**Kick-off: six-rotor folding spraying drone, 10 litres**

Growers with small, steep or wet fields can't get a tractor in and now spray from a knapsack. We want to offer them a battery-powered six-rotor drone with folding arms that one operator can drive to the field, fill and fly. We plan 200 a year. It is a middle-priced working tool, so cost matters, but not ahead of reliability.

**What it must do**
- Carry 10 litres (10 kg) of spray liquid.
- Hover for nine minutes with a full tank.
- Spray out a full tank in no more than six minutes. The liquid system must stand 3.5 bar.
- Run on 44.4 V, 12-cell lithium polymer packs, because customers already own the chargers. Pack and liquid are renewed between flights.

**Size and mass**
- Ready to fly, no more than 2.1 m across the turning propellers, to suit the landing deck on the trailer.
- Folded, no more than 850 x 850 mm in plan and 700 mm high, standing on its own feet in a van.
- No more than 20 kg with the battery fitted and the tank empty, so that two people can lift it in.

**Handling and loads**
- One person unfolds and locks it by hand, without tools.
- It must survive a heavy, level landing at twice its full weight.

**Environment**
- It works in its own spray mist, in dust and in sun, and is rinsed with a hose after use. Electronics and wiring must stay dry, and spray liquid must not attack what it touches.

Processes, suppliers and the make-or-buy split are open. Please come back with a layout, the load cases behind it, and a plain list of what is met, missed or still to be tested.

**Design reasoning**

**What the drone weighs, and what that asks of a rotor**

My dry mass budget is 15.8 kg with the battery. Counted piece by piece, with aluminium centre plates, the estimate comes to 17.4 kg, so I size everything for 27.4 kg with a full tank. Each rotor then lifts 27.4 x 9.81 / 6 = 45 N in hover. For gusts and climbs I allow 83 N for a few seconds, 1.85 times the weight. A landing at twice the weight puts 27.4 x 9.81 x 2 / 4 = 134 N, taken as 135 N, on each of four legs.

**Propellers against the trailer and the van**

The rotors sit 660 mm from the centre, and so 660 mm from each other. Propellers of 584 mm leave 76 mm between tips and span 1,904 mm overall. Using the full 2.1 m would allow 649 mm propellers and save about a tenth of the hover power. But the arms would be 65 mm longer, and folded, the side pods would hang about 3 mm above the skids. The alternative is to raise the whole machine by 65 mm. I keep the shorter arm.

**Arms that fold down**

Folding the arms sideways fails on length. The hinges are 299 mm from the centre and 299 mm apart, while an arm reaches 361 mm from its hinge to the rotor, so each would run into the next hinge. Folded straight down, the arms hang round the tank. The width is then twice 313 mm to the arm's axis plus 70.5 mm to the propeller bolts: 767 mm. The pods stop 94 mm above the floor. The spray lances turn inward at a height of 130 mm, below the pump, whose lowest face is at 182 mm.

**A hinge that thrust closes**

The hinge pin lies 14 mm below the arm's axis, so lift presses the knuckles' end faces together. At full thrust the hinge carries 83 x 0.361 = 30 N m. Even if the faces met only at their lowest edge, 18 mm above the pin, the 4 mm pin would see 1.7 kN, or 66 MPa in double shear.

A lever latch would lock faster, but it pulls from one side. I choose a threaded collar, M44 x 1.5, whose lip draws the folding knuckle home on a 90-degree cone all round. It needs ten turns per arm. Knuckles and collar are turned from 6061-T6 and hard anodised, so that bare aluminium never runs on aluminium.

The arms are bought carbon tube, 30 x 27 mm. At the root clamp's mouth the moment is 83 x 0.447 = 37 N m, which gives 41 MPa. The lock screw's hole lies 10 mm further in; a threefold local rise there still means only about 125 MPa, where common carbon-epoxy laminates break at some 400 MPa.

**Direct-drive motors and folding blades**

Hover takes 1.2 N m at 4,400 rpm, or 553 W per shaft. A frameless outrunner rated at 1.5 N m steady and 2.4 N m peak covers hover without a gearbox. Full thrust takes up to 2.4 N m, which leaves nothing to spare: a bench run has to show it, or the motor must be a size larger. Stator and magnet ring are bought; we turn the hub and bell. Two sealed 6900 bearings carry the shaft. A circlip passes the thrust into the lower one, and the upper one floats on a wave washer. The bell's fan draws in spray with its air, so each stator's coils get a thin coat of resin, which leaves the gaps between them open, and sealant closes the slot where its leads enter the pod.

A blade pulls 2.2 kN at 6,000 rpm. Its root is 6 mm thick on a 10 mm pivot sleeve: 2,200 / 60 = 37 MPa of bearing pressure. Beside the hole, 19.8 x 6 mm of section carries 18.5 MPa before any local rise. Notch, bending from lift, fatigue and heat still have to be worked out for moist PA6-GF30, and the blades spin-tested, before release; if the root falls short, it must be thicker. Blades are moulded in PA6-GF30, since 1,200 of each hand a year repay a tool. Disc springs hold them folded by friction.

**Battery and wiring**

Six rotors draw about 87 A. Nine minutes takes 87 x 0.15 = 13 Ah of a 16 Ah pack. Full thrust draws 248 A, which the 175 A slow fuse bears only briefly. Two single-pole 250 A plugs are the main switch.

A board between the centre plates feeds each arm through its own 60 A fuse and plug. The leads run inside the tubes and cross the hinge above its pin, so each needs about 30 mm of slack to fold. Each speed controller is bonded to the finned cover of its pod, in the propeller's downwash.

**Tank between the legs**

Vertical legs from the frame, 109 mm either side of the centre, would cut through a tank 342 mm wide. Splayed by 24 degrees, they lie along its sides and reach a track of 632 mm. They stand 142 mm apart, which lets the side arms' lances fold in between them. The tank, with battery and pump, hangs from four clamps on the legs.

The legs are 18 x 15 mm carbon tube. With no help from the tank, 135 N acts 187 mm outside the socket's mouth: 25 N m, or 85 MPa. At the frame this grows to 28 N m. A block between the two centre plates turns it into a couple of about 670 N, instead of bending one 2 mm sheet.

The tank is rotationally moulded in HDPE with a 3 mm wall, which suits 200 a year better than a blow mould. Its inserts scatter as it shrinks, so tray, battery stops and pump plate have slots that point at the centre of each screw pattern.

**Spray line**

Four 110-015 nozzles pass about 0.6 L/min each at 3 bar, so 10 litres take 4.2 minutes. I buy a 5 L/min, 3.5 bar diaphragm pump and 10 bar fittings. The 6 mm hoses run under the shell and outside the arms, then inside the lances to the nozzles. No carbon or aluminium there is wetted.

**Dry body, and how the rest is made**

Two ASA shells with 2 mm walls are thermoformed and routed; injection tools of this size would not pay at 200 sets. Their walls at the seam have 3 degrees of draft. Foam closes the seam, the leg openings and the cable ways, and rubber rings seal the arm roots with 15 % squeeze. Three holes drain the floor.

The centre plates are 2 mm laser-cut aluminium. Carbon laminate would be lighter, but the mass limit allows aluminium. Clamps, pods and sockets are turned or milled. The filler cap is printed in PA12 powder and sealed, which avoids a mould with an unscrewing core.

**Assembly and service**

Root clamps go on the lower plate first, then the lower shell, board, leg blocks and upper plate. The leg sockets are screwed on through both plates. The tank comes up with its tray and pump, and the skids and legs slide through its clamps into the sockets, where they are clamped and locked. Finished arms plug in last, before avionics, propellers, battery and canopy. To change an arm, lift the canopy, pull its plugs and foam bung, free its hose if it sprays, loosen two clamp screws and take out the lock screw.

**Check against the brief**

- 10 litres: tank estimated at 10.8 litres; to be tested by filling.
- Nine minutes: 13 of 16 Ah by calculation; to be tested in flight.
- Six minutes to empty: 4.2 at 3 bar, and met down to about 1.5 bar at the nozzles; the pump's pressure at this flow is to be tested.
- 3.5 bar: pump, manifold and unions are rated for it; flow meter, hoses and nozzles have no stated rating yet, so the assembled line is to be tested.
- Customers' chargers: met, 12 cells, 44.4 V.
- Renewing pack and liquid: met by hand; once unstrapped and unplugged, the pack lifts over a 4 mm stop and slides out at the rear, and the cap unscrews from an 80 mm neck.
- Span: met, 1,904 of 2,100 mm.
- Folded size: met, 767 of 850 mm at the widest and 620 of 700 mm high.
- 20 kg dry: met on both estimates, 15.8 and 17.4 kg; to be weighed.
- No tools: met, but six collars mean sixty turns. Whether their O-rings keep them hand-tight in flight is to be tested.
- Heavy landing: tubes are lightly stressed, with 85 of some 400 MPa in the legs; joints and tank are to be drop tested.
- Mist, dust, sun, rinsing and chemicals: dry wiring is missed at the open hinges, at the pack and its plugs, which sit uncovered outside the shell, and in the vented motors until a rinsing test shows their coated coils to be tight; the rest is to be tested. The pack needs a sealed case and its plugs rubber boots. Each hinge needs a rubber sleeve round its leads, sealed to both knuckles. How it folds up with 30 mm of slack inside the closed hinge has to be worked out, and the room inside the collar then has to be tested. So does the steady torque of the coated motor.
- Cost: not costed; parts, tools and assembly have to be priced for 200 a year.

**Weak spots**

The legs are clamped in their sockets by friction. With 1 kN in each of two M3 screws and a friction of 0.15, the grip is about 600 N, against a pull of under 80 N in flight; a pull test must confirm it. A slip would drop tank and battery, so an M3 lock screw also goes through each socket into its leg, 6 mm from the leg's end. At 80 N it presses on 3 x 1.5 mm of tube with 18 MPa. The landing's 25 N m at the socket's mouth fades over the 33 mm of leg inside, to about 25 x 6 / 33 = 4.5 N m at the hole: 15 MPa, or 46 MPa with a threefold local rise. The drop test also has to show that the leg's end doesn't split there. An arm dropped from level brings about 3.5 J to its stop and would dent it, so it has to be lowered by hand, and the stop needs a buffer, which isn't drawn yet. The leads are exposed at the open hinges. Holding full thrust for long would open the main fuse, and the drone would fall. The motors can't hold it either, so the flight controller is set to cut back after three seconds to their steady 1.5 N m: 45 x 1.5 / 1.2 = 56 N a rotor and 87 x 1.25^1.5 = 122 A, which the fuse carries. No drone flies without this setting. How long motors, fuse, leads, plugs and board bear 248 A has to be tested.

**Open before release**

The model that follows doesn't have the hinge sleeves, the pack's case, the plug boots or the buffers for the arms' stops yet: no release for spraying until they are in and the coated coils have proved tight. Nor is any drone released before the blades' roots are worked out and spin-tested.

design.py (build123d, millimetres) builds the pieces and their assembly, and ends with product, the parts list, where each made piece names the folder of its shop programs. Its other words: bodies: what moves as one, the first standing still; joins: how the copies of a body hold; joints: a tree, each at 0 in the pose drawn; holds_by: the pair that keeps a setting, or hand, or load; stops: copies that meet at the end of a range; cables: drawn only; order: each copy with the way it comes from, and how far; show: about six seconds of the product at work; comes_out: pulls right out; carries: the load of its use; yearly: how many are made in a year; spec: the ratings, loads, sizes and flows of such a product; drives: what moves each axis; tools: tool points with their payload; balances: it walks, flies, swims or balances. Part 1 of 4:

FILE: design.py
"""Six-rotor folding spraying drone, 10 litres, with its arms and blades stowed. The filler end is +y."""
import functools
import math

from build123d import *


# ---------------------------------------------------------------- layout
ARM_Z = 505  # plane of the arms above the floor
ARM_ANGLES = (0, 60, 120, 180, 240, 300)
SPRAY_ARMS = (0, 3, 4, 5)  # the side and rear arms carry the lances
HINGE_R, PIN_DROP = 299, 14  # hinge pin: from the centre, and under the arm's axis
FOLD = 90
REACH = 361  # hinge to rotor, which gives a rotor diagonal of 1320
TUBE_D, TUBE_BORE = 30, 27
SLIP, BOND = 0.1, 0.25  # play of a carbon tube, ground to +-0.05, in a clamp and in a bonded socket
SLIT = 1.5
M3_CLEAR, M4_CLEAR = 3.4, 4.5
PITCH = {3: 0.5, 4: 0.7, 5: 0.8}

# ---------------------------------------------------------------- shells (z from the plane of the arms)
SHELL_WALL, SHELL_DRAFT, SEAM_GAP = 2, 3, 1
FACE_R, FACE_HALF = 192, 38  # the six faces that the arms leave
WALL_R, WALL_HALF = 179, 56  # the recessed walls between them
SHELL_CORNER, SHELL_EDGE = 6.5, 3.5
FLOOR_Z = -36
SHOULDER_TOP, SHOULDER_R = 89, 420  # the ball that the shoulders lie on
BACK_Z, BACK_DRAFT, BACK_EDGE, BACK_BLEND = 40, 7, 5, 5  # raised back, as at its foot
BACK_REAR, BACK_FRONT, BACK_HALF, BACK_SIDE_R = -167, 161, 137, 490
BACK_REAR_R, BACK_FRONT_R = 36, 66
ROOF_Y, ROOF_TOP, ROOF_R = 35, 101, 640
DOME_X, DOME_Y, DOME_R, DOME_RIM, DOME_RISE = 76, 89, 42, 106.5, 8
HEAD_Y, HEAD_TOP, HEAD_HALF, HEAD_LONG = 56, 105, 49, 72
WING_RISE, TAIL_RISE, RELIEF_EDGE, WING_TIP_R = 2, 1, 2.5, 8
WING_OUTER = ((83, 66), (95, -35), (72, -163))
WING_INNER = ((42, -123), (24, -92), (12, -60), (9, -30), (9, 12))
TAIL = ((0, -81), (26, -46), (26, 4), (-26, 4), (-26, -46))
NOTCH_D = 51.4  # squeezes each root ring by 15 %
CANOPY_SCREWS, CANOPY_SCREW_Z = (30, 150), 11
CLEAT_WALL, CLEAT_SCREW_Z = 270, -11  # the canopy's rear screw goes in through the lower shell
LAMP_X, LAMP_Z, LAMP_THREAD, LAMP_HOLE = 37, -18, 8, 8.5
ANTENNA_WALL, ANTENNA_SIDE, ANTENNA_Z, ANTENNA_HOLE = 330, 34, -20, 6.5
ANTENNA_OUT, ANTENNA_L, ANTENNA_SWEEP = 35, 108, 18
GROMMET_HOLE, GLAND_GROMMET_HOLE = 12, 25
LEAD_X, LEAD_Y = 16, -154  # battery leads through the floor
PUMP_LEAD_AT = (-100, 24)
LEG_HOLE_D, LEG_SEAL = 50, (52, 68, 16)  # a foam collar between floor and lower plate shuts off each leg's hole
WEEP_HOLES, WEEP_D = ((0, 100), (70, -60), (-70, -60)), 3
FLOOR_SCREW_HOLE = 4.5

# ---------------------------------------------------------------- tank (z from the floor)
TANK_WALL, TANK_EDGE = 3, 9
TANK_TOP, TANK_BELT, TANK_BOTTOM = 348, 306, 238
TANK_REAR, TANK_FRONT, REAR_BELT = -198, 234, 326
BAND_HALF, BAND_PROUD = 64, 6  # the raised band down the middle of the rear
TANK_REAR_CORNER = ((104, TANK_REAR), (172, -104))
TANK_FRONT_CORNER = ((172, 116), (104, 222))
TOP_HALF, SHOULDER_FALL = 100, 7  # flat top, and the slope beside it
KEEL_HALF, KEEL_REAR, KEEL_FRONT = 112, -128, 150  # the flat bottom
NECK_AT, NECK_TILT = (0, 206, 341), 18
NOSE_R, NOSE_PROUD, NOSE_DEPTH = 66, 3, 42
NECK_D, NECK_H, NECK_BORE = 96, 20, 80
NECK_PITCH, NECK_TURNS, THREAD_FROM, THREAD_HIGH, THREAD_CREST, THREAD_PLAY = 5, 1.5, 6.3, 1.8, 1.2, 0.5  # the cap's thread
SUMP_Y, SUMP_Z, SUMP_R = 95, 212, 24
STRAP_Y, STRAP_W, STRAP_GROOVE = 45, 20, 5
INSERT_D, INSERT_L, INSERT_POCKET = 5, 8, 9

# ---------------------------------------------------------------- landing gear
TRACK_HALF, SKID_L, SKID_D, SKID_BORE = 316, 506, 16, 13
SLEEVE_D, SLEEVE_L = 36, 140
SKID_Z = SLEEVE_D / 2
LEG_Y, LEG_SPLAY, LEG_D, LEG_BORE = 71, 24, 18, 15
CLAMP_FOOT = 14  # leg's axis to the foot of its tank clamp

# ---------------------------------------------------------------- blades
BLADE_PIVOT, BLADE_STOW = 22, 93
BLADE_ROOT_R, BLADE_ROOT_T, BLADE_HOLE = 15, 6, 10.2  # a blade pulls 1.2 kN in hover and 2.2 kN at 6000 rpm
# span from the pivot, leading edge, trailing edge, pitch angle, thickness at the edges, camber
BLADE_ROWS = ((14, BLADE_ROOT_R, BLADE_ROOT_R, 0, BLADE_ROOT_T, 0), (24, 15, 16, 4, 4.4, 0.8), (36, 16, 20, 12, 2.4, 2.2), (50, 19, 27, 18, 1.2, 3.2),
              (68, 21, 31, 19, 0.9, 3.4), (90, 22, 31, 16, 0.9, 3.3), (120, 20, 28, 13, 0.9, 3), (155, 18, 24, 10, 0.9, 2.6), (190, 15, 20, 8, 0.9, 2.1),
              (225, 12, 16, 6.5, 0.9, 1.6), (252, 8, 13, 5.5, 0.9, 1.1), (270, 3, 11, 5, 0.9, 0.6))

# ---------------------------------------------------------------- centre frame
PLATE_T, PLATE_FACE_R, PLATE_WALL_R = 2, 183.5, 171
PLATE_HALVES, OPENING_R, PLATE_NOTCH = (34, 52), 100, 22
WINDOWS, WINDOW_CORNER = ((0, 108, 84, 46), (0, 45, 72, 50), (88, 0, 56, 66)), 10  # x, y, width, length; each has its like across the centre
GLAND_THREAD, GLAND_HOLE, GLAND_H = 16, 16.4, 25
ROOT_IN, ROOT_OUT, ROOT_D, ROOT_FLAT = 136, 213, 48, 20
ROOT_WAIST, ROOT_FLANGE, ROOT_COLLAR_D = (147, 171), (184, 194), 36
STANDOFF_R, STANDOFF_L = 141.5, 12  # the lower shell hangs under the root clamps
ROOT_SCREWS = [(x, y) for x in (STANDOFF_R, 177) for y in (10, -10)]
ROOT_TAP, ROOT_CORE = 10, 16
ROOT_PINCH_X, LIMIT_X, ROOT_SAW = (199.5, 207.5), 203, (196, 31, 50)  # the slit runs on through the flange, so that the collar can close
EAR_HALF, EAR_SEAT, EAR_Y, SEAT_D = 6, 5, 19.5, 6  # the ears of the tube clamps
MILL_R = 3.2  # inside corners
CABLE_WAY, BUNG_D, BUNG_T, BUNG_SLOT, BUNG_SLIT = 25, 27, 8, (11, 4), 1  # a foam bung shuts each cable way round its leads
RING_D, RING_FROM, RING_L = 52, 185, 10
STUB_FROM = 150
BRACKET_T, BRACKET_BEND, BRACKET_W, BRACKET_FROM, BRACKET_LOW = 3, 3, 26, 153, 3
BRACKET_HOLES = ((161, 7), (161, -7))
CLEAT_TOP, CLEAT_LOW = 24, -17
BLOCK, BLOCK_BORE = (28, 26, 4), 18  # a block over each leg ties it to both plates
HANGER_Y, HANGER_T, HANGER_BAND = 11, 2.6, 1.2
SEAL_INSET, SEAL_W, SEAL_T = 0.3, 4, 1.5  # squeezed to the seam's gap
WASHER_T, WASHER_FITTED = 1, 0.8  # rubber washers, free and squeezed
BOARD_R, BOARD_T, BOARD_POST = 66, 2, 10
BOARD_HOLES = ((30, 56), (150, 56), (210, 56), (330, 56))  # angle, radius
XT60_R, XT60, XT60_PLUG, PLUG_GRIP = 58, (17, 15.6, 8.2), 16, 0.05
AUX_AT, XT30, XT30_PLUG = ((8, 55), (-8, 55)), (10.2, 5.2, 9), 9  # power module, pump
XT60_PIN_R, XT60_PITCH, XT30_PITCH, PIN_HOLE = XT60_R - 6.7, 7.2, 5, 2.7
BATTERY_PAD_X, BATTERY_PAD_Y, BATTERY_HOLE = 8, -54, 5.7
DECK, DECK_T, DECK_POST = (109, 68, 6), 2, 20  # it stays inside the ring of motor plugs
PAD = (40, 30, 2)
CONTROLLER = (48, 73, 23)
MODULE, MODULE_Y = (53, 34, 15), 128
RECEIVER, RECEIVER_Y = (51, 41, 13), -128
GNSS_D, GNSS_H, GNSS_MAST, GNSS_SCREW, GNSS_FOOT = 60, 14, 62, 9, 7

# ---------------------------------------------------------------- arm hinge (x from the pin, along the raised arm), its inside
SLEEVE_OD, HEAD_D, LOCK_D, LOCK_PITCH = 36, 42, 44, 1.5  # the collar's thread is M44 x 1.5
LOCK_ROOM = 0.15  # each of its halves is cut so much off size, and is 6g or 6H once hard anodised
FIXED_FROM, FIXED_SEAT, FIXED_THREAD, FIXED_LOCK = -85, -24, 16, -55
FIXED_POCKET, RECESS_D, RECESS, ARCH_Z = 19, 38.2, 5, 4.1
MOUTH_D, MOUTH_FLAT = 33, -9
LUG_L, LUG_IN, LUG_OUT, SLOT_BACK = 5, 7.1, 12.5, 7
STOP_EDGE, STOP_RELIEF = 20.9, 0.5  # the hanging arm rests on the slot's back, inside the thread's root
PIN_D, PIN_L, PIN_PLAY, PIN_PRESS = 4, 24, 0.03, 0.02
HEAD_L, FOLDING_L, FOLDING_SEAT, FOLDING_POCKET = 16, 70, 24, 14
TONGUE_HALF, TONGUE_LOW, CHEEK, CHEEK_Z = 6.9, -18.5, 8, -6
SPIGOT_D, SPIGOT, TOOTH_Z = 37, 4, 3.5
COLLAR_D, COLLAR_L, COLLAR_THREAD, COLLAR_LIP, COLLAR_PLAY, COLLAR_AT = 49, 36, 15, 8, 0.3, 14
FLUTES, FLUTE_R, FLUTE_DEEP, FLUTE_L = 20, 4.4, 0.9, 30
ORING_BORE, ORING_CORD, ORING_GROOVE, ORING_AT = 35.5, 2, 2.65, 33.2  # it rides in the collar's lip and brakes it on the sleeve
CONE_L = (HEAD_D - SLEEVE_OD) / 2  # the lip seats on a cone of 90 degrees behind the head
COLLAR_TRAVEL = COLLAR_AT + COLLAR_L - COLLAR_LIP - HEAD_L + CONE_L
COLLAR_TURN = 360 * (COLLAR_TRAVEL - COLLAR_AT) / LOCK_PITCH
FOLDING_LOCK = COLLAR_AT + COLLAR_L + 2.75  # these screw heads also stop the collar
LOCK_HOLE = 3.1
CLIP_X, CLIP_EYE, HOSE_SAG = (76, 226), 27, 118
CLIP_W, CLIP_T, CLIP_HEAD, CLIP_HEAD_Y = 6, 1.5, (9, 6, 4), 3.5  # a hose clip's strap, and the ratchet head that keeps it drawn tight

# ---------------------------------------------------------------- motor pod (z along the rotor, from the arm's axis)
POD_D, POD_HALF, POD_ROOM_D, POD_DECK = 72, 18, 67, 3
POD_MOUTH, POD_SEAT, POD_NECK, POD_NECK_HALF, POD_EAR, POD_BLEND = -75, -36, -42, 20, 24.5, 6.5
POD_PINCH_X, POD_SLIT_TO, POD_WAY = (-69, -58), -48, 24
POD_LOCK_X = -63.5  # a screw into the tube sets the rotor upright
POD_SCREW_R, POD_SCREW_ANGLES, POD_BOSS_R, POD_TAP = 32, (60, 120, 240, 300), 4.5, 7
LEAD_R, LEAD_SLOT_POD = 24.5, (20, 6)  # the phase leads
COVER_T, FIN_Y, FIN_GAP, FIN_DEEP = 5, (-20, -8.5, 8.5, 20), 5.4, 3
ESC_X, ESC_HALF, ESC_H = (-20, 27), 18, 19
STUB_L, ARM_L = HINGE_R + FIXED_SEAT - STUB_FROM, REACH + POD_SEAT - FOLDING_SEAT
# inside the motor
PILOT_D, HUB_FLANGE_D, HUB_SCREW_R, HUB_SCREW_ANGLES = 26, 40, 17, (60, 180, 300)
STATOR_D, STATOR_BORE, STATOR_Z, STATOR_H, SLOTS, POLES = 62, 30, 22, 15, 24, 28
AIR_GAP, MAGNET_T, YOKE_D, YOKE_PLAY = 0.4, 1, 68, 0.06
SHAFT_D, BEARING_D, BEARING_W, SHOULDER_D = 10, 22, 6, 19.6  # bearings 6900
SHAFT_HEAD_D, SHAFT_HEAD, SHAFT_END, SHAFT_PRESS, SHAFT_RELIEF = 14, 2, 12, 0.03, 9.6
BEARING_SEAT, FLOATING_SEAT = BEARING_D - 0.01, BEARING_D + 0.02  # the lower bearing takes the thrust; the upper one floats on a wave washer
SPACER_D, SPACER_BORE = 13.5, 10.1
CIRCLIP_SLOT = 1.1  # DIN 471, 10 x 1
BELL_D, BELL_FROM, BELL_TOP, BELL_CROWN, BELL_PAD_D, BELL_BOSS_D = 71, 20, 45, 2, 35, 13.5
BELL_ROOM_D = YOKE_D - 3
VANES, VANE_T, VANE_H, VANE_FROM = 12, 2.5, 3, 19  # a fan under the crown draws air in under the rim and up between the coils
OUTLET_SAW, OUTLET_SAW_R = 20, 41  # its outlets in the bell's side
STATOR_TOP, DECK_UNDER, VANE_Z = STATOR_Z + STATOR_H, POD_HALF - POD_DECK, BELL_TOP - BELL_CROWN - VANE_H
SPACER_L = STATOR_TOP - DECK_UNDER - 2 * BEARING_W
PROP_DISC_D, PROP_BAR_W, PROP_BAR_T, PROP_BLOCK_X = 36, 20, 9.5, 8
PROP_SCREWS, PROP_SCREW_SINK = [(x, y) for x in (13, -13) for y in (4.5, -4.5)], 3
THRUST_WASHER_T, PROP_PLATE_T, PROP_PLATE_W, PROP_PLATE_HOLE = 1.5, 2.5, 20, 5.1
BOLT_D, PIVOT_D, PIVOT_PILOT, PIVOT_PLAY = 5, 10, 1, 0.05  # each bolt clamps plate, pivot sleeve and hub; the sleeve stands in a seat of the hub
SPRING_D, SPRING_BORE, SPRING_T, SPRING_ROOM = 20, 10.2, 0.5, 1.7  # two discs DIN 2093 C in series, 2.3 free and 1 flat, press a blade with 200 N
BAR_TOP = BELL_TOP + PROP_BAR_T
BLADE_Z = BAR_TOP + THRUST_WASHER_T + BLADE_ROOT_T / 2
SPRING_Z = BAR_TOP + 2 * THRUST_WASHER_T + BLADE_ROOT_T
PROP_PLATE_Z = SPRING_Z + SPRING_ROOM
PIVOT_L = PROP_PLATE_Z - BAR_TOP + PIVOT_PILOT
PROP_BLOCK_H = PROP_BAR_T + THRUST_WASHER_T + BLADE_ROOT_T

# ---------------------------------------------------------------- lances (z down from the pod's cover): the hose runs inside, so they stay dry
LANCE_D, LANCE_BORE, LANCE_L, LANCE_SLOT, LANCE_SLOT_Z = 14, 11, 178, (24, 7), 56
FEED_EAR_Y, FEED_EAR_T, FEED_BOSS_D, FEED_BOSS, FEED_SEAT = 14.2, 4, 19, 24, 5
NOZZLE_L, NOZZLE_SOCKET, NOZZLE_PORT, NOZZLE_BOSS = 42, 14, 14, 11.5
HOSE_D, HOSE_BEND, HOSE_IN = 6, 50, 78  # the hose's bend through the slot, and where it has reached the lance's axis
UNION_L, UNION_COLLAR, UNION_TILT = 36, 2.5, 20

# ---------------------------------------------------------------- leg fittings (z along the leg, x outward), the sockets
SOCKET_HEAD_D, SOCKET_HEAD, SOCKET_D, SOCKET_L, SOCKET_SEAT, SOCKET_TAP = 42, 12, 30, 50, 17, 8.5
SOCKET_SCREWS = [(x, y) for x in (10, -10) for y in (9, -9)]
SOCKET_PINCH_X, SOCKET_PINCH_Z, SOCKET_PINCH_SEAT, SOCKET_SAW = 12.2, (-44, -35), 3.5, (25, -41, 40)
SOCKET_RELIEF_X, SOCKET_RELIEF_Z = 3, -29  # a cross cut at the slit's end frees the jaws
SOCKET_LOCK_Z = -23  # a screw into the leg, above the jaws, keeps it from slipping out
LEG_TOP = (ARM_Z - ROOT_FLAT - PLATE_T - SKID_Z) / math.cos(math.radians(LEG_SPLAY))
TEE_D, TEE_HIGH, TEE_SPIGOT, TEE_HOLLOW, TEE_MOUTH = 22, 14, 28, 10, 18
TEE_LOW, TEE_HEEL = -10.5, 10  # the heel stays 6 above the ground, so the foam carries the drone
CLAMP_AT, CLAMP_L, CLAMP_D, CLAMP_FOOT_T, CLAMP_FOOT_HALF, CLAMP_SCREW_Y = 344, 22, 25, 3.5, 26, 20
CLAMP_SLOT = 6.5  # the feet's slots take up the tank's shrinkage
CLAMP_EAR, CLAMP_EAR_HALF, CLAMP_PINCH_X, CLAMP_PINCH_Z = 22, 5, 17, (-5.5, 5.5)

# ---------------------------------------------------------------- on the tank
SHRINK_SLOT = (7, 4.8)  # under each M4 head, as wide as ISO 273 coarse: it takes up the scatter of the tank's shrinkage
TRAY_T, TRAY_HALF, TRAY_REAR, TRAY_FRONT, TRAY_CORNER = 2, 95, -113, 109, 8
TAB_END, TAB_ROOT_HALF, TAB_END_HALF, TAB_SCREW_Y, TAB_HOLES = -175, 38, 22, -134, ((-153, 18), (-118, 14))
TRAY_SCREW_X, TRAY_SCREW_Y = (82, 0, -82), 101
TRAY_SCREWS = [(x, s * TRAY_SCREW_Y) for s in (1, -1) for x in TRAY_SCREW_X]
SCALLOP, SCALLOP_EAR, SCALLOP_RAMP = 5, 7, 9  # the front edge draws back between its screws
STOP_T, STOP_FROM = 4, 95.5  # a bar under each row of screws keeps the battery from sliding
TRAY_SLOT, TRAY_SLOT_X, TRAY_SLOT_Y, TRAY_SLOT_ANGLE = (58, 4), 38, range(-72, 73, 18), 30
SPARE_INSERTS = ((19, -190), (-19, -190), (62, 162), (-62, 162))
TRAY_TOP = TANK_TOP + TRAY_T
BATTERY, STRAP_T = (152, 190, 65), 1.5
PLUG_D, PLUG_L, PLUG_TILT, LEAD_D, LEAD_BEND, LEAD_SWING = 14, 20, 30, 8.5, 27, 40  # unplugged, the leads swing up clear of the battery
CAP_D, CAP_H, CAP_T, CAP_FLUTES, CAP_FLUTE_R, CAP_FLUTE_DEEP, CAP_DRAFT = 110, 23, 3, 14, 26, 2, 1
GASKET_T, GASKET_SQUEEZE, VENT_D = 4, 1.4, 2  # closed-cell EPDM sponge, which a hand shuts with about 150 N
VALVE_FLANGE_D, VALVE_FLANGE, VALVE_D, VALVE_L, VALVE_Z = 8, 1.3, 6.6, 11, 2  # a duckbill valve under the vent lets air in and nothing out
CAP_SEAT, CAP_BORE = NECK_H + GASKET_T - GASKET_SQUEEZE, NECK_D + 2 * (THREAD_HIGH + THREAD_PLAY)
# under the tank
OUTLET_HOLE, OUTLET_DROP, OUTLET_STEM = 20, 14, 16
PUMP_PLATE_T, PUMP_PLATE_SCREWS = 4, ((46, -98), (-46, -98), (46, 24), (-46, 24))
PUMP_Y, PUMP_AXIS, PUMP_PORT_Y, PUMP_FEET = -45, -28, 32, [(x, y) for x in (31, -31) for y in (-38, -4)]
METER_X, METER_EARS, FOOT_T = -92, 23, 4.5
PUMP_Z = TANK_BOTTOM - PUMP_PLATE_T
MANIFOLD, MANIFOLD_Y, MANIFOLD_SCREWS, MANIFOLD_SINK = (48, 40, 15), -10, ((10, 2), (-10, 2)), 3

# ---------------------------------------------------------------- catalogue parts
EXTERNAL_CIRCLIP_T = 1  # ring thickness
EXTERNAL_CIRCLIP_LUG = 3.3  # height of the lugs, across the ring
EXTERNAL_CIRCLIP_B = 1.8  # ring's width opposite the gap
EXTERNAL_CIRCLIP_HOLE = 1.5  # plier holes
EXTERNAL_CIRCLIP_WIDE = 3.0  # width of a lug, along the ring
EXTERNAL_CIRCLIP_GROOVE = 9.6  # groove diameter
EXTERNAL_CIRCLIP_GAP = 2.4  # gap between the lugs, fitted
HEXAGON_STANDOFF_MALE_M = 3  # both threads, major diameter
HEXAGON_STANDOFF_MALE_PITCH = 0.5  # thread pitch
HEXAGON_STANDOFF_MALE_STUD = 6  # stud length
HEXAGON_STANDOFF_MALE_AF = 5.5  # width across flats
HEXAGON_STANDOFF_MALE_DEPTH = 6  # female thread depth
WAVE_WASHER_OD = 21.6  # outer diameter
WAVE_WASHER_ID = 17.8  # inner diameter
WAVE_WASHER_T = 0.3  # sheet thickness
WAVE_WASHER_HIGH = 1.2  # working height, as drawn; 2.06 free


# ================================================================ modelling helpers
UP, DOWN = (Align.CENTER, Align.CENTER, Align.MIN), (Align.CENTER, Align.CENTER, Align.MAX)


def sin(a):
    return math.sin(math.radians(a))


def cos(a):
    return math.cos(math.radians(a))


def tan(a):
    return math.tan(math.radians(a))


def polar(r, a, side=0):
    """The point at r along the direction a, and side to the left of it."""
    return (r * cos(a) - side * sin(a), r * sin(a) + side * cos(a))


def both(points):
    """Points and their mirror images across x = 0."""
    return [(s * x, y) for x, y in points for s in (1, -1)]


def outline(points, plane=Plane.XY):
    with BuildSketch() as sketch:
        with BuildLine():
            Polyline(*points, close=True)
        make_face()
    return plane * sketch.sketch


def turned(profile, axis=Axis.Z, mode=Mode.ADD):
    """Revolves a profile of (diameter, place along the axis)."""
    points = [(d / 2, h) if axis == Axis.Z else (h, d / 2) for d, h in profile]
    revolve(outline(points, Plane.XZ).faces(), axis, mode=mode)


def rod(at, way, d, length, mode=Mode.ADD):
    with Locations(Plane(at, z_dir=way)):
        Cylinder(d / 2, length, align=UP, mode=mode)


def bore(at, way, d, depth):
    rod(at, way, d, depth, Mode.SUBTRACT)


def tapped(at, way, d, depth):
    """A blind thread, with its core drilled four pitches deeper."""
    bore(at, way, d, depth)
    bore(at, way, d - PITCH[d], depth + 4 * PITCH[d])


def block(x, y, z, mode=Mode.ADD):
    """A box between the given limits."""
    with Locations((sum(x) / 2, sum(y) / 2, sum(z) / 2)):
        Box(abs(x[1] - x[0]), abs(y[1] - y[0]), abs(z[1] - z[0]), mode=mode)


def corners(sketch, near):
    return [v for v in sketch.vertices() if near(v.X, v.Y)]


# ================================================================ shells
def shell_plan(inset=0, face_r=FACE_R, wall_r=WALL_R, halves=(FACE_HALF, WALL_HALF)):
    """The body's outline at the seam: six arm faces and six recessed walls."""
    face, wall = halves
    with BuildSketch() as plan:
        add(outline([p for a in ARM_ANGLES for p in (polar(face_r, a, -face), polar(face_r, a, face), polar(wall_r, a + 30, -wall), polar(wall_r, a + 30, wall))]))
        fillet(corners(plan, lambda x, y: abs(math.hypot(x, y) - math.hypot(face_r, face)) < 0.01), SHELL_CORNER + 2)
        fillet(corners(plan, lambda x, y: abs(math.hypot(x, y) - math.hypot(wall_r, wall)) < 0.01), SHELL_CORNER - 2)
        if inset:
            offset(amount=-inset)
    return plan.sketch


def on_wall(angle, side, z):
    """A place on the outside of a recessed wall, with its z pointing out."""
    lean = math.copysign(SHELL_DRAFT, z)
    return Rot(0, 0, angle) * Pos(WALL_R - abs(z) * tan(SHELL_DRAFT), side, z) * Rot(0, 90 - lean, 0)


def under_roof(rise):
    """All that lies under the canopy's roof, raised by rise."""
    with BuildPart() as room:
        with BuildSketch(Plane.YZ):
            with BuildLine():
                arc = CenterArc((ROOF_Y, ROOF_TOP - ROOF_R), ROOF_R + rise, 65, 50)
                Polyline(arc @ 1, ((arc @ 1).X, -20), ((arc @ 0).X, -20), arc @ 0)
            make_face()
        extrude(amount=FACE_R, both=True)
    return room.part


def skirt(inset):
    with BuildPart() as part:
        extrude(shell_plan(inset), SHOULDER_TOP + 1, taper=SHELL_DRAFT)
        with Locations(Location((0, 0, SHOULDER_TOP - SHOULDER_R), (0, 90, 0))):
            Sphere(SHOULDER_R - inset, mode=Mode.INTERSECT)
        fillet(part.faces().filter_by(GeomType.SPHERE)[0].edges(), SHELL_EDGE - inset)
    return part.part


def raised_back(inset):
    with BuildSketch(Plane.XY.offset(BACK_Z)) as plan:
        with Locations((0, (BACK_REAR + BACK_FRONT) / 2)):
            Rectangle(2 * FACE_R, BACK_FRONT - BACK_REAR - 2 * inset)
        for s in (1, -1):
            with Locations((s * (BACK_HALF - BACK_SIDE_R), ROOF_Y)):
                Circle(BACK_SIDE_R - inset, mode=Mode.INTERSECT)
        rear, front = corners(plan, lambda x, y: y < -100), corners(plan, lambda x, y: y > 100)
        fillet(rear, BACK_REAR_R - inset)
        fillet([v for v in plan.vertices() if v in front or abs(v.Y - front[0].Y) < 0.01], BACK_FRONT_R - inset)
    with BuildPart() as part:
        extrude(plan.sketch, ROOF_TOP + 5 - BACK_Z, taper=BACK_DRAFT)
        add(under_roof(-inset), mode=Mode.INTERSECT)
        fillet(part.faces().filter_by(GeomType.CYLINDER).sort_by(SortBy.AREA)[-1].edges(), BACK_EDGE - inset)
    return part.part


def relief(plan, rise, inset):
    """A panel that stands rise above the roof, with a rounded edge."""
    with BuildSketch(Plane.XY.offset(ROOF_TOP - 38)) as panel:
        add(plan)
        if inset:
            offset(amount=-inset / 2)
    with BuildPart() as part:
        extrude(panel.sketch, 50, dir=(0, 0, 1))
        add(under_roof(rise - inset), mode=Mode.INTERSECT)
        fillet(max((f for f in part.faces() if f.normal_at().Z > 0.5), key=lambda f: f.area).edges(), RELIEF_EDGE)
    return part.part


def wing_plan():
    with BuildSketch() as plan:
        with BuildLine():
            ThreePointArc(*WING_OUTER)
            Spline(WING_OUTER[-1], *WING_INNER)
            Line(WING_INNER[-1], WING_OUTER[0])
        make_face()
        fillet(plan.vertices(), WING_TIP_R)
    return plan.sketch


def tail_plan():
    with BuildSketch() as plan:
        add(outline(TAIL))
        fillet(plan.vertices(), RELIEF_EDGE + 2)
    return plan.sketch


def dome(inset):
    with BuildPart() as part:
        with BuildSketch(Plane.XZ) as half:
            r, top, foot = DOME_R - inset, DOME_RIM + DOME_RISE - inset, ROOF_TOP - 16 - inset
            ball = (DOME_R ** 2 + DOME_RISE ** 2) / (2 * DOME_RISE) - inset
            rim = top - ball + math.sqrt(ball ** 2 - r ** 2)
            with BuildLine():
                Polyline((0, top), (0, foot), (r + (rim - foot) * tan(SHELL_DRAFT), foot), (r, rim))
                TangentArc((0, top), (r, rim), tangent=(1, 0))
            make_face()
            fillet(corners(half, lambda x, y: abs(x - r) < 0.01), SHELL_EDGE - inset)
        revolve(axis=Axis.Z)
    return part.part


def beetle_head(inset):
    with BuildPart() as part:
        for z, grow in ((HEAD_TOP - 14, 11), (HEAD_TOP, 0)):
            with BuildSketch(Plane.XY.offset(z - inset)):
                with Locations((0, HEAD_Y)):
                    Ellipse(HEAD_HALF + grow - inset / 2, HEAD_LONG + grow - inset / 2)
        loft(ruled=True)
    return part.part


@functools.cache
def canopy_form(inset=0):
    """The canopy as a solid; inset by the wall it is the forming tool."""
    wing = relief(wing_plan(), WING_RISE, inset)
    with BuildPart() as form:
        add(skirt(inset))
        add(raised_back(inset))
        fillet(form.edges(Select.NEW), BACK_BLEND + inset)
        add(relief(tail_plan(), TAIL_RISE, inset))
        add([wing, wing.mirror(Plane.YZ)])
        add(beetle_head(inset))
        with Locations(*both([(DOME_X, DOME_Y)])):
            add(dome(inset))
    return form.part


@functools.cache
def tub_form(inset=0):
    """The lower shell as a solid; inset by the wall it is the forming tool."""
    with BuildPart() as form:
        extrude(shell_plan(inset), -FLOOR_Z - inset, dir=(0, 0, -1), taper=SHELL_DRAFT)
        fillet(form.faces().sort_by(Axis.Z)[0].edges(), SHELL_EDGE - inset)
    return form.part


def arm_notches():
    for a in ARM_ANGLES:
        bore((*polar(FACE_R - 10, a), 0), (*polar(1, a), 0), NOTCH_D, 15)


def wall_holes(places, d):
    with Locations(*places):
        Cylinder(d / 2, 4 * SHELL_WALL, mode=Mode.SUBTRACT)


def canopy_screw_places():
    return [on_wall(a, 0, CANOPY_SCREW_Z) for a in CANOPY_SCREWS]


def cleat_screw_place():
    return on_wall(CLEAT_WALL, 0, CLEAT_SCREW_Z)


def lamp_places():
    return [on_wall(90, s * LAMP_X, LAMP_Z) for s in (1, -1)]


def antenna_place():
    return on_wall(ANTENNA_WALL, ANTENNA_SIDE, ANTENNA_Z)


def make_canopy():
    with BuildPart() as canopy:
        add(canopy_form())
        add(canopy_form(SHELL_WALL), mode=Mode.SUBTRACT)
        split(bisect_by=Plane.XY.offset(SEAM_GAP / 2), keep=Keep.TOP)
        arm_notches()
        wall_holes(canopy_screw_places(), FLOOR_SCREW_HOLE)
    return canopy.part


# ================================================================ tank
def leg_place(sx=1, sy=1):
    """A leg's frame: origin on the skid's axis, z up along the leg, x outward."""
    return Pos(sx * TRACK_HALF, sy * LEG_Y, SKID_Z) * Rot(0, 0, 90 - 90 * sx) * Rot(0, -LEG_SPLAY, 0)


def neck_place():
    return Pos(*NECK_AT) * Rot(-NECK_TILT, 0, 0)


def tank_facets():
    """A point and the outward direction of each facet of the tank's right half."""
    side = (leg_place() * Pos(-CLAMP_FOOT, 0, 0)).position
    belt_x = side.X - (TANK_BELT - side.Z) * tan(LEG_SPLAY)
    deep = TANK_BELT - TANK_BOTTOM
    facets = [(side, (cos(LEG_SPLAY), 0, sin(LEG_SPLAY))),  # the side lies along the legs
              ((TOP_HALF, 0, TANK_TOP), (sin(SHOULDER_FALL), 0, cos(SHOULDER_FALL))),
              ((belt_x, 0, TANK_BELT), (deep, 0, KEEL_HALF - belt_x)),
              ((0, TANK_REAR, REAR_BELT), (0, TANK_BOTTOM - REAR_BELT, TANK_REAR - KEEL_REAR)),
              ((0, TANK_FRONT, TANK_BELT), (0, deep, KEEL_FRONT - TANK_FRONT)),
              ((neck_place() * Pos(0, 0, -NOSE_PROUD)).position, (0, sin(NECK_TILT), cos(NECK_TILT)))]
    for (xa, ya), (xb, yb) in (TANK_REAR_CORNER, TANK_FRONT_CORNER):
        out = Vector(yb - ya, xa - xb, 0).normalized()
        facets += [((xa, ya, 0), out), ((xa, ya, TANK_BELT - 12), out + Vector(0, 0, -0.9)), ((xa, ya, TANK_TOP - 26), out + Vector(0, 0, 0.8))]
    return [(Vector(p), Vector(n).normalized()) for p, n in facets]


def thread_ridge(crest_r, root_r, z, turns):
    """A right-hand trapezoidal ridge that starts 20 degrees past +x at the height z, in half turns."""
    crest, root = THREAD_CREST / 2, THREAD_CREST / 2 + abs(root_r - crest_r) / 2
    section = outline([(crest_r, z - crest), (crest_r, z + crest), (root_r, z + root), (root_r, z - root)], Plane.XZ).face()
    half = Solid.sweep(section, Edge.make_helix(NECK_PITCH, NECK_PITCH / 2, crest_r, (0, 0, z)), is_frenet=True)
    return [Pos(0, 0, k * NECK_PITCH / 2) * Rot(0, 0, 180 * k + 20) * half for k in range(round(2 * turns))]


def rear_band(inset):
    with BuildPart() as band:
        with BuildSketch(Plane.YZ):
            rear, keel = TANK_REAR - BAND_PROUD, KEEL_REAR - BAND_PROUD
            add(outline([(0, TANK_TOP), (rear, TANK_TOP), (rear, REAR_BELT), (keel, TANK_BOTTOM), (0, TANK_BOTTOM)]))
            if inset:
                offset(amount=-inset)
        extrude(amount=BAND_HALF - inset, both=True)
        fillet(band.edges(), TANK_EDGE - inset)
    return band.part


def insert_room(wall):
    """An insert's pocket, which a loose pin of the mould leaves, or with a wall the boss that closes round it."""
    with BuildPart() as room:
        Cylinder(INSERT_D / 2 + wall, INSERT_POCKET + wall, align=DOWN)
        if wall:
            fillet(room.edges().group_by(Axis.Z)[0], wall)
    return room.part


@functools.cache
def tank_form(inset=0):
    """The tank as a solid; inset by the wall it is the room inside."""
    with BuildPart() as hull:
        block((-TRACK_HALF, TRACK_HALF), (TANK_REAR + inset, TANK_FRONT - inset), (TANK_BOTTOM + inset, TANK_TOP - inset))
        for p, n in tank_facets():
            for s in (1, -1) if n.X else (1,):
                q = p - n * inset
                split(bisect_by=Plane((s * q.X, q.Y, q.Z), z_dir=(s * n.X, n.Y, n.Z)), keep=Keep.BOTTOM)
        fillet(hull.edges(), TANK_EDGE - inset)
    with BuildPart() as nose:
        turned([(0, NECK_H - inset), (NECK_D - 2 * inset, NECK_H - inset), (NECK_D - 2 * inset, -inset), (2 * (NOSE_R - inset), -inset),
                (2 * (NOSE_R - inset), -NOSE_DEPTH / 2 + inset / 2), (2 * NOSE_R - NOSE_DEPTH - inset, -NOSE_DEPTH + inset), (0, -NOSE_DEPTH + inset)])
        rims = nose.edges().filter_by(GeomType.CIRCLE)
        fillet([e for e in rims if e.radius > NOSE_R - 5 or e.center().Z < -NOSE_DEPTH / 2], TANK_EDGE - 2 - inset)
        fillet(nose.edges().group_by(Axis.Z)[-1], TANK_WALL + 1.5 - inset)
        fillet([e for e in nose.edges().filter_by(GeomType.CIRCLE) if abs(e.radius - NECK_D / 2 + inset) < 0.01 and e.center().Z < 1], 1.5 + inset)
        if not inset:
            add(thread_ridge(NECK_D / 2 + THREAD_HIGH, NECK_D / 2 - 0.3, THREAD_FROM, NECK_TURNS))
    with BuildPart() as sump:
        rise = TANK_BOTTOM - SUMP_Z + 10
        turned([(0, inset), (2 * SUMP_R - inset, inset), (2 * (SUMP_R + rise - inset) - inset, rise), (0, rise)])
        fillet(sump.edges().group_by(Axis.Z)[0], TANK_EDGE - inset)
    with BuildPart() as form:
        add(hull.part)
        add(rear_band(inset))
        with Locations(neck_place()):
            add(nose.part)
        with Locations((0, SUMP_Y, SUMP_Z)):
            add(sump.part)
        for y in (-STRAP_Y, STRAP_Y):  # channels for the battery straps
            half, z = STRAP_W / 2 + 3 + inset * tan(22.5), TANK_TOP - STRAP_GROOVE - inset
            extrude(outline([(y - half, z), (y + half, z), (y + half + 10, z + 10), (y - half - 10, z + 10)], Plane.YZ), TRACK_HALF, both=True, mode=Mode.SUBTRACT)
        with Locations(*insert_places()):
            add(insert_room(inset), mode=Mode.SUBTRACT)
    return form.part


# ================================================================ blades
def blade_section(row, hand):
    """A flat-bottomed aerofoil across the span, which runs along x. hand 1 turns anticlockwise from above."""
    span, lead, trail, pitch, edge, camber = row

    def at(u, lift):
        y = -trail + u * (lead + trail)
        return Vector(span, hand * y, y * tan(pitch) + lift)

    back = [at(u, edge / 2 + camber * h) for u, h in ((0, 0), (0.3, 0.62), (0.65, 1), (0.9, 0.68), (1, 0))]
    return Face(Wire([Edge.make_spline(back, parameters=[0, 0.3, 0.65, 0.9, 1]), Edge.make_line(back[-1], at(1, -edge / 2)),
                      Edge.make_line(at(1, -edge / 2), at(0, -edge / 2)), Edge.make_line(at(0, -edge / 2), back[0])]))


def make_blade(hand):
    with BuildPart() as blade:
        loft([blade_section(row, hand) for row in BLADE_ROWS])
        with BuildSketch():
            Circle(BLADE_ROOT_R)
            Rectangle(BLADE_ROWS[0][0], 2 * BLADE_ROOT_R, align=(Align.MIN, Align.CENTER))
            Circle(BLADE_HOLE / 2, mode=Mode.SUBTRACT)
        extrude(amount=BLADE_ROOT_T / 2, both=True)
    return blade.part


def make_blade_ccw():
    return make_blade(1)


def make_blade_cw():
    return make_blade(-1)


# ================================================================ lower shell and centre frame
def leg_tops():
    return [(sx * (TRACK_HALF - LEG_TOP * sin(LEG_SPLAY)), sy * LEG_Y) for sx in (1, -1) for sy in (1, -1)]


def root_holes():
    return [polar(x, a, y) for a in ARM_ANGLES for x, y in ROOT_SCREWS]


def standoff_holes():
    return [polar(STANDOFF_R, a) for a in ARM_ANGLES] + manifold_holes()


def socket_holes():
    return [(x + u, y + v) for x, y in leg_tops() for u, v in SOCKET_SCREWS]


def board_holes():
    return [polar(r, a) for a, r in BOARD_HOLES]


def bracket_holes():
    return [polar(x, a, y) for a in CANOPY_SCREWS for x, y in BRACKET_HOLES]


def gland_holes():
    return both([(LEAD_X, LEAD_Y)])


def manifold_holes():
    return [(x, MANIFOLD_Y + y) for x, y in MANIFOLD_SCREWS]


def circles(points, d):
    with Locations(*points):
        Circle(d / 2, mode=Mode.SUBTRACT)


def make_lower_shell():
    with BuildPart() as shell:
        add(tub_form())
        add(tub_form(SHELL_WALL), mode=Mode.SUBTRACT)
        split(bisect_by=Plane.XY.offset(-SEAM_GAP / 2), keep=Keep.BOTTOM)
        arm_notches()
        wall_holes(lamp_places(), LAMP_HOLE)
        wall_holes([antenna_place()], ANTENNA_HOLE)
        wall_holes([cleat_screw_place()], M3_CLEAR)
        for points, d in ((leg_tops(), LEG_HOLE_D), (gland_holes(), GLAND_GROMMET_HOLE), ([PUMP_LEAD_AT], GROMMET_HOLE), (standoff_holes(), FLOOR_SCREW_HOLE), (WEEP_HOLES, WEEP_D)):
            wall_holes([Pos(x, y, FLOOR_Z) for x, y in points], d)
    return shell.part


def make_lower_plate():
    with BuildPart() as plate:
        with BuildSketch():
            add(shell_plan(0, PLATE_FACE_R, PLATE_WALL_R, PLATE_HALVES))
            circles(standoff_holes() + board_holes(), M3_CLEAR)
            circles(root_holes() + socket_holes(), M4_CLEAR)
            circles(gland_holes(), GLAND_HOLE)
            circles([*both([(LAMP_X, PLATE_WALL_R)]), polar(PLATE_WALL_R, ANTENNA_WALL, ANTENNA_SIDE)], PLATE_NOTCH)  # room for lamps and antenna
            for x, y, wide, long in WINDOWS:
                with Locations((x, y), (-x, -y)):
                    RectangleRounded(wide, long, WINDOW_CORNER, mode=Mode.SUBTRACT)
        extrude(amount=PLATE_T)
    return plate.part


def make_upper_plate():
    with BuildPart() as plate:
        with BuildSketch() as flat:
            add(shell_plan(0, PLATE_FACE_R, PLATE_WALL_R, PLATE_HALVES))
            RegularPolygon(OPENING_R, 12, major_radius=False, rotation=15, mode=Mode.SUBTRACT)
            fillet(corners(flat, lambda x, y: math.hypot(x, y) < OPENING_R + 10), 10)
            circles(bracket_holes() + gnss_holes(), M3_CLEAR)
            circles(root_holes() + socket_holes(), M4_CLEAR)
        extrude(amount=PLATE_T)
    return plate.part


def gnss_holes():
    return both([(DOME_X + s * GNSS_SCREW, DOME_Y) for s in (1, -1)])


def make_avionics_deck():
    with BuildPart() as deck:
        with BuildSketch():
            RectangleRounded(*DECK)
            circles(board_holes(), M3_CLEAR)
        extrude(amount=DECK_T)
    return deck.part


def make_leg_block():
    with BuildPart() as spacer:
        with BuildSketch():
            RectangleRounded(*BLOCK)
            circles([(0, 0)], BLOCK_BORE)
            circles(SOCKET_SCREWS, M4_CLEAR)
        extrude(amount=2 * ROOT_FLAT)
    return spacer.part


def make_leg_seal():
    inside, outside, high = LEG_SEAL
    with BuildPart() as seal:
        turned([(inside, 0), (outside, 0), (outside, high), (inside, high)])
    return seal.part


def make_cable_bung():
    """The leads are laid in through its slit, which shuts as it is pushed home."""
    with BuildPart() as bung:
        with BuildSketch():
            Circle(BUNG_D / 2)
            SlotOverall(*BUNG_SLOT, rotation=90, mode=Mode.SUBTRACT)
            Rectangle(BUNG_D, BUNG_SLIT, align=(Align.MAX, Align.CENTER), mode=Mode.SUBTRACT)
        extrude(amount=BUNG_T)
    return bung.part


def make_foam_pad():
    with BuildPart() as pad:
        with BuildSketch():
            RectangleRounded(*PAD[:2], 3)
        extrude(amount=PAD[2])
    return pad.part


def make_seam_seal():
    """It lies on the lower shell's rim, from one root ring to the next."""
    with BuildPart() as seal:
        with BuildSketch():
            add(shell_plan(SEAL_INSET))
            add(shell_plan(SEAL_INSET + SEAL_W), mode=Mode.SUBTRACT)
            add(outline([polar(RING_D, 30), polar(2 * FACE_R, 0, RING_D / 2), polar(2 * FACE_R, 60, -RING_D / 2)]), mode=Mode.INTERSECT)
            Rectangle(2 * (WALL_R - SHELL_WALL), BRACKET_W + 2, rotation=30, mode=Mode.SUBTRACT)  # room for the canopy's cleat
        extrude(amount=SEAL_T, dir=(0, 0, 1))
    return seal.part


def make_root_ring():
    with BuildPart() as ring:
        turned([(ROOT_D, 0), (RING_D, 0), (RING_D, RING_L), (ROOT_D, RING_L)], Axis.X)
    return ring.part


def bracket_face(z):
    """Where the canopy's inside lies at the height z."""
    return WALL_R - SHELL_WALL / cos(SHELL_DRAFT) - z * tan(SHELL_DRAFT)


def make_canopy_bracket():
    with BuildPart() as bracket:
        with BuildSketch(Plane.XZ) as side:
            under, inside = ROOT_FLAT - BRACKET_T, BRACKET_T / cos(SHELL_DRAFT)
            add(outline([(BRACKET_FROM, ROOT_FLAT), (bracket_face(ROOT_FLAT), ROOT_FLAT), (bracket_face(BRACKET_LOW), BRACKET_LOW),
                         (bracket_face(BRACKET_LOW) - BRACKET_T * cos(SHELL_DRAFT), BRACKET_LOW - BRACKET_T * sin(SHELL_DRAFT)),
                         (bracket_face(under) - inside, under), (BRACKET_FROM, under)]))
            fillet(corners(side, lambda x, y: x > BRACKET_FROM + 1 and abs(y - ROOT_FLAT) < 0.01), BRACKET_BEND + BRACKET_T)
            fillet(corners(side, lambda x, y: x > BRACKET_FROM + 1 and abs(y - under) < 0.01), BRACKET_BEND)
        extrude(amount=BRACKET_W / 2, both=True)
        for x, y in BRACKET_HOLES:
            bore((x, y, ROOT_FLAT), (0, 0, -1), 3, BRACKET_T)
        with Locations(on_wall(0, 0, CANOPY_SCREW_Z)):
            Cylinder(1.5, 10, mode=Mode.SUBTRACT)
    return bracket.part


def make_canopy_cleat():
    """Bonded inside the canopy, it reaches down behind the lower shell's wall."""
    with BuildPart() as cleat:
        with BuildSketch(Plane.XZ) as side:
            top, low = [(bracket_face(abs(z)), z) for z in (CLEAT_TOP, CLEAT_LOW)]
            back, lean = BRACKET_T * cos(SHELL_DRAFT), BRACKET_T * sin(SHELL_DRAFT)
            add(outline([top, (bracket_face(0), 0), low, (low[0] - back, low[1] + lean), (bracket_face(0) - BRACKET_T / cos(SHELL_DRAFT), 0), (top[0] - back, top[1] - lean)]))
            inner, outer = sorted(corners(side, lambda x, y: abs(y) < 0.01), key=lambda v: v.X)
            fillet(outer, BRACKET_BEND + BRACKET_T)
            fillet(corners(side, lambda x, y: abs(y) < 0.01 and x < inner.X + 0.01), BRACKET_BEND)
        extrude(amount=BRACKET_W / 2, both=True)
        with Locations(on_wall(0, 0, CLEAT_SCREW_Z)):
            Cylinder(1.5, 12, mode=Mode.SUBTRACT)
    return cleat.part


def eared_collar(ear_to, sides):
    """A tube clamp's section, with an ear on the given sides."""
    with BuildSketch() as section:
        Circle(ROOT_COLLAR_D / 2)
        with Locations(*[(s * ear_to / 2, 0) for s in sides]):
            Rectangle(ear_to, 2 * EAR_HALF)
        fillet(corners(section, lambda x, y: abs(abs(y) - EAR_HALF) < 0.01 and abs(x) < ear_to - 1), MILL_R)
    return section.sketch


def pinch_hole(at, way, seat, thread):
    """A clamp screw's hole from its slit at 'at': a seat and clearance on the side 'way', a thread on the other."""
    at, way = Vector(at), Vector(way)
    bore(at + way * seat, way, SEAT_D, 15)
    bore(at, way, M3_CLEAR, seat)
    bore(at, -way, 3, thread)


def root_profile():
    (w0, w1), c = ROOT_WAIST, 0.5
    return [(CABLE_WAY, ROOT_IN), (ROOT_D, ROOT_IN), (ROOT_D, w0), (ROOT_COLLAR_D, w0), (ROOT_COLLAR_D, w1), (ROOT_D, w1), (ROOT_D, ROOT_OUT),
            (TUBE_D + SLIP + 2 * c, ROOT_OUT), (TUBE_D + SLIP, ROOT_OUT - c), (TUBE_D + SLIP, STUB_FROM), (CABLE_WAY, STUB_FROM)]


def make_root_clamp():
    with BuildPart() as clamp:
        turned(root_profile(), Axis.X)
        with BuildSketch(Plane.YZ.offset(ROOT_FLANGE[1])):
            Circle(ROOT_D)
            add(eared_collar(ROOT_D, [1]), mode=Mode.SUBTRACT)
        extrude(amount=ROOT_OUT - ROOT_FLANGE[1], mode=Mode.SUBTRACT)
        for s in (1, -1):
            block((ROOT_IN, ROOT_FLANGE[0]), (-ROOT_D, ROOT_D), (s * ROOT_FLAT, s * ROOT_D), Mode.SUBTRACT)
            for x, y in ROOT_SCREWS:
                bore((x, y, s * ROOT_FLAT), (0, 0, -s), 4, ROOT_TAP)
                bore((x, y, s * ROOT_FLAT), (0, 0, -s), 4 - PITCH[4], ROOT_CORE)
        bore((STANDOFF_R, 0, 0), (0, 0, -1), 3, ROOT_FLAT)
        for x in ROOT_PINCH_X:
            pinch_hole((x, EAR_Y, 0), (0, 0, 1), EAR_SEAT, 10)
        bore((LIMIT_X, 0, 0), (0, 0, 1), 3, ROOT_D)
        x, y, d = ROOT_SAW
        with BuildSketch():
            with Locations((x + d / 2, y)):
                SlotCenterToCenter(d, d)
        extrude(amount=SLIT / 2, both=True, mode=Mode.SUBTRACT)
    return clamp.part


def make_power_board():
    with BuildPart() as board:
        with BuildSketch():
            RegularPolygon(BOARD_R, 12, major_radius=False, rotation=15)
            circles(board_holes(), 3.2)
            circles(both([(BATTERY_PAD_X, BATTERY_PAD_Y)]), BATTERY_HOLE)
            for s in (0.5, -0.5):
                circles([polar(XT60_PIN_R, a, s * XT60_PITCH) for a in ARM_ANGLES] + [(x + s * XT30_PITCH, y) for x, y in AUX_AT], PIN_HOLE)
        extrude(amount=BOARD_T)
    return board.part


# ================================================================ arms
def cross_hole(x, d):
    bore((x, -LOCK_D, 0), (0, 1, 0), d, 2 * LOCK_D)

def mouth(d):
    """The opening of a knuckle: round, with a flat over the pin."""
    with BuildSketch() as section:
        Circle(d / 2)
        with Locations((0, MOUTH_FLAT)):
            Rectangle(d, d, align=(Align.CENTER, Align.MAX), mode=Mode.SUBTRACT)
        fillet(corners(section, lambda x, y: abs(y - MOUTH_FLAT) < 0.01), MILL_R)
    return section.sketch


def fixed_outside():
    """From the socket's end to the lugs: a bead, the sleeve, a flare, a ridge, the thread's relief and the thread."""
    t = -FIXED_THREAD
    return [(SLEEVE_OD, FIXED_FROM), (SLEEVE_OD + 1, FIXED_FROM + 0.5), (SLEEVE_OD + 1, FIXED_FROM + 5), (SLEEVE_OD, FIXED_FROM + 6.5), (SLEEVE_OD, t - 12),
            (HEAD_D + 1, t - 6), (HEAD_D + 1, t - 3), (HEAD_D - 0.4, t - 3), (HEAD_D - 0.4, t), (LOCK_D, t), (LOCK_D, -1), (HEAD_D, 0), (HEAD_D, LUG_L)]


def make_fixed_knuckle():
    with BuildPart() as knuckle:
        turned([*fixed_outside(), (0, LUG_L), (0, 0.5 - FIXED_POCKET), (CABLE_WAY, 0.5 - FIXED_POCKET), (CABLE_WAY, FIXED_SEAT), (TUBE_D + BOND, FIXED_SEAT),
                (TUBE_D + BOND, FIXED_FROM + 0.5), (TUBE_D + BOND + 1, FIXED_FROM)], Axis.X)
        with BuildSketch(Plane.YZ.offset(-RECESS)) as cut:  # all but the lugs and the arch
            Circle(RECESS_D / 2)
            with Locations((0, ARCH_Z)):
                Rectangle(2 * LOCK_D, LOCK_D, align=(Align.CENTER, Align.MAX))
            with Locations((0, MOUTH_FLAT)):
                Rectangle(2 * LUG_OUT, LOCK_D, align=(Align.CENTER, Align.MAX), mode=Mode.SUBTRACT)
        extrude(amount=RECESS + LUG_L, mode=Mode.SUBTRACT)
        block((0, LUG_L), (-LOCK_D, LOCK_D), (0, LOCK_D), Mode.SUBTRACT)
        extrude(Plane.YZ * mouth(MOUTH_D), -FIXED_POCKET, dir=(1, 0, 0), mode=Mode.SUBTRACT)
        block((-SLOT_BACK, LUG_L), (-LUG_IN, LUG_IN), (-LOCK_D, 0), Mode.SUBTRACT)
        block((-SLOT_BACK - STOP_RELIEF, 0), (-LUG_IN, LUG_IN), (-LOCK_D, -STOP_EDGE), Mode.SUBTRACT)
        bore((0, -LOCK_D, -PIN_DROP), (0, 1, 0), PIN_D - PIN_PRESS, 2 * LOCK_D)
        cross_hole(FIXED_LOCK, 3)
    return knuckle.part


def folding_outside():
    """From the socket's end to the tongue: a lead-in for the collar's ring, the sleeve, the cone and the head."""
    return [(SLEEVE_OD - 1.5, FOLDING_L), (SLEEVE_OD, FOLDING_L - 2), (SLEEVE_OD, HEAD_L), (HEAD_D, HEAD_L - CONE_L), (HEAD_D, -LUG_L)]


def make_folding_knuckle():
    with BuildPart() as knuckle:
        turned([*folding_outside(), (0, -LUG_L), (0, FOLDING_POCKET - 0.5), (CABLE_WAY, FOLDING_POCKET - 0.5), (CABLE_WAY, FOLDING_SEAT), (TUBE_D + BOND, FOLDING_SEAT),
                (TUBE_D + BOND, FOLDING_L - 0.5), (TUBE_D + BOND + 1, FOLDING_L)], Axis.X)
        extrude(Plane.YZ.offset(-LUG_L) * mouth(MOUTH_D), LUG_L + FOLDING_POCKET, dir=(1, 0, 0), mode=Mode.SUBTRACT)
        with BuildSketch(Plane.YZ):  # the end face, round the spigot and its two teeth
            Circle(HEAD_D)
            Circle(SPIGOT_D / 2, mode=Mode.SUBTRACT)
            with Locations((0, TOOTH_Z)):
                Rectangle(3 * HEAD_D, 2 * HEAD_D, align=(Align.CENTER, Align.MAX), mode=Mode.SUBTRACT)
        extrude(amount=-LUG_L, mode=Mode.SUBTRACT)
        block((-LUG_L, -SPIGOT), (-HEAD_D, HEAD_D), (CHEEK_Z, HEAD_D), Mode.SUBTRACT)
        for s in (1, -1):  # room for the lugs
            block((-LUG_L, CHEEK), (s * TONGUE_HALF, s * HEAD_D), (-HEAD_D, CHEEK_Z), Mode.SUBTRACT)
        block((-LUG_L, 0), (-HEAD_D, HEAD_D), (-HEAD_D, TONGUE_LOW), Mode.SUBTRACT)
        bore((0, -HEAD_D, -PIN_DROP), (0, 1, 0), PIN_D + PIN_PLAY, 2 * HEAD_D)
        cross_hole(FOLDING_LOCK, 3)
    return knuckle.part


def make_lock_collar():
    lip, bore_d = COLLAR_L - COLLAR_LIP, SLEEVE_OD + COLLAR_PLAY
    with BuildPart() as collar:
        turned([(LOCK_D + 0.6, 0), (COLLAR_D - 1, 0), (COLLAR_D, 0.5), (COLLAR_D, COLLAR_L - 2), (COLLAR_D - 4, COLLAR_L), (bore_d, COLLAR_L),
                (bore_d, lip + (HEAD_D - bore_d) / 2), (HEAD_D, lip), (LOCK_D + 0.4, lip), (LOCK_D + 0.4, COLLAR_THREAD), (LOCK_D, COLLAR_THREAD), (LOCK_D, 0.3)], Axis.X)
        bore((ORING_AT - ORING_GROOVE / 2, 0, 0), (1, 0, 0), ORING_BORE + 2 * ORING_CORD, ORING_GROOVE)
        with BuildSketch(Plane.YZ):
            with PolarLocations(COLLAR_D / 2 + FLUTE_R - FLUTE_DEEP, FLUTES):
                Circle(FLUTE_R)
        extrude(amount=FLUTE_L, mode=Mode.SUBTRACT)
    return collar.part


# ================================================================ pods, motors and propellers
def pod_plan(reach, half):
    with BuildSketch() as plan:
        Circle(POD_D / 2)
        Rectangle(-reach, 2 * half, align=(Align.MAX, Align.CENTER))
        fillet(corners(plan, lambda x, y: abs(abs(y) - half) < 0.01 and x > reach + 1), POD_BLEND)
    return plan.sketch


def pod_screws():
    return [polar(POD_SCREW_R, a) for a in POD_SCREW_ANGLES]


def hub_screws():
    return [polar(HUB_SCREW_R, a) for a in HUB_SCREW_ANGLES]


def pod_room():
    with BuildSketch() as room:
        Circle(POD_ROOM_D / 2)
        circles(pod_screws(), 2 * POD_BOSS_R)
        fillet(corners(room, lambda x, y: abs(y) > POD_SCREW_R / 2), POD_BLEND)
    return room.sketch


def make_motor_pod():
    with BuildPart() as pod:
        extrude(pod_plan(POD_NECK, POD_NECK_HALF), POD_HALF, both=True)
        extrude(pod_plan(POD_MOUTH, POD_EAR), EAR_HALF, both=True)
        extrude(Plane.YZ.offset(POD_MOUTH) * eared_collar(POD_EAR, [1, -1]), POD_NECK - POD_MOUTH, dir=(1, 0, 0))
        extrude(Plane.XY.offset(-POD_HALF) * pod_room(), 2 * POD_HALF - POD_DECK, dir=(0, 0, 1), mode=Mode.SUBTRACT)
        with BuildSketch(Plane.XY.offset(POD_HALF)):
            Circle(PILOT_D / 2)
            with Locations(*hub_screws()):
                Circle(M3_CLEAR / 2)
            with Locations((LEAD_R, 0)):
                SlotOverall(*LEAD_SLOT_POD, rotation=90)
        extrude(amount=-POD_DECK, mode=Mode.SUBTRACT)
        for x, y in pod_screws():
            tapped((x, y, -POD_HALF), (0, 0, 1), 3, POD_TAP)
        turned([(0, POD_MOUTH), (TUBE_D + SLIP + 1, POD_MOUTH), (TUBE_D + SLIP, POD_MOUTH + 0.5), (TUBE_D + SLIP, POD_SEAT), (POD_WAY, POD_SEAT),
                (POD_WAY, POD_SEAT + 6), (0, POD_SEAT + 6)], Axis.X, Mode.SUBTRACT)
        for x in POD_PINCH_X:
            for s in (1, -1):
                pinch_hole((x, s * EAR_Y, 0), (0, 0, 1), EAR_SEAT, 10)
        bore((POD_LOCK_X, 0, 0), (0, 0, 1), 3, POD_D)
        block((POD_MOUTH, POD_SLIT_TO), (-POD_D, POD_D), (-SLIT / 2, SLIT / 2), Mode.SUBTRACT)
    return pod.part
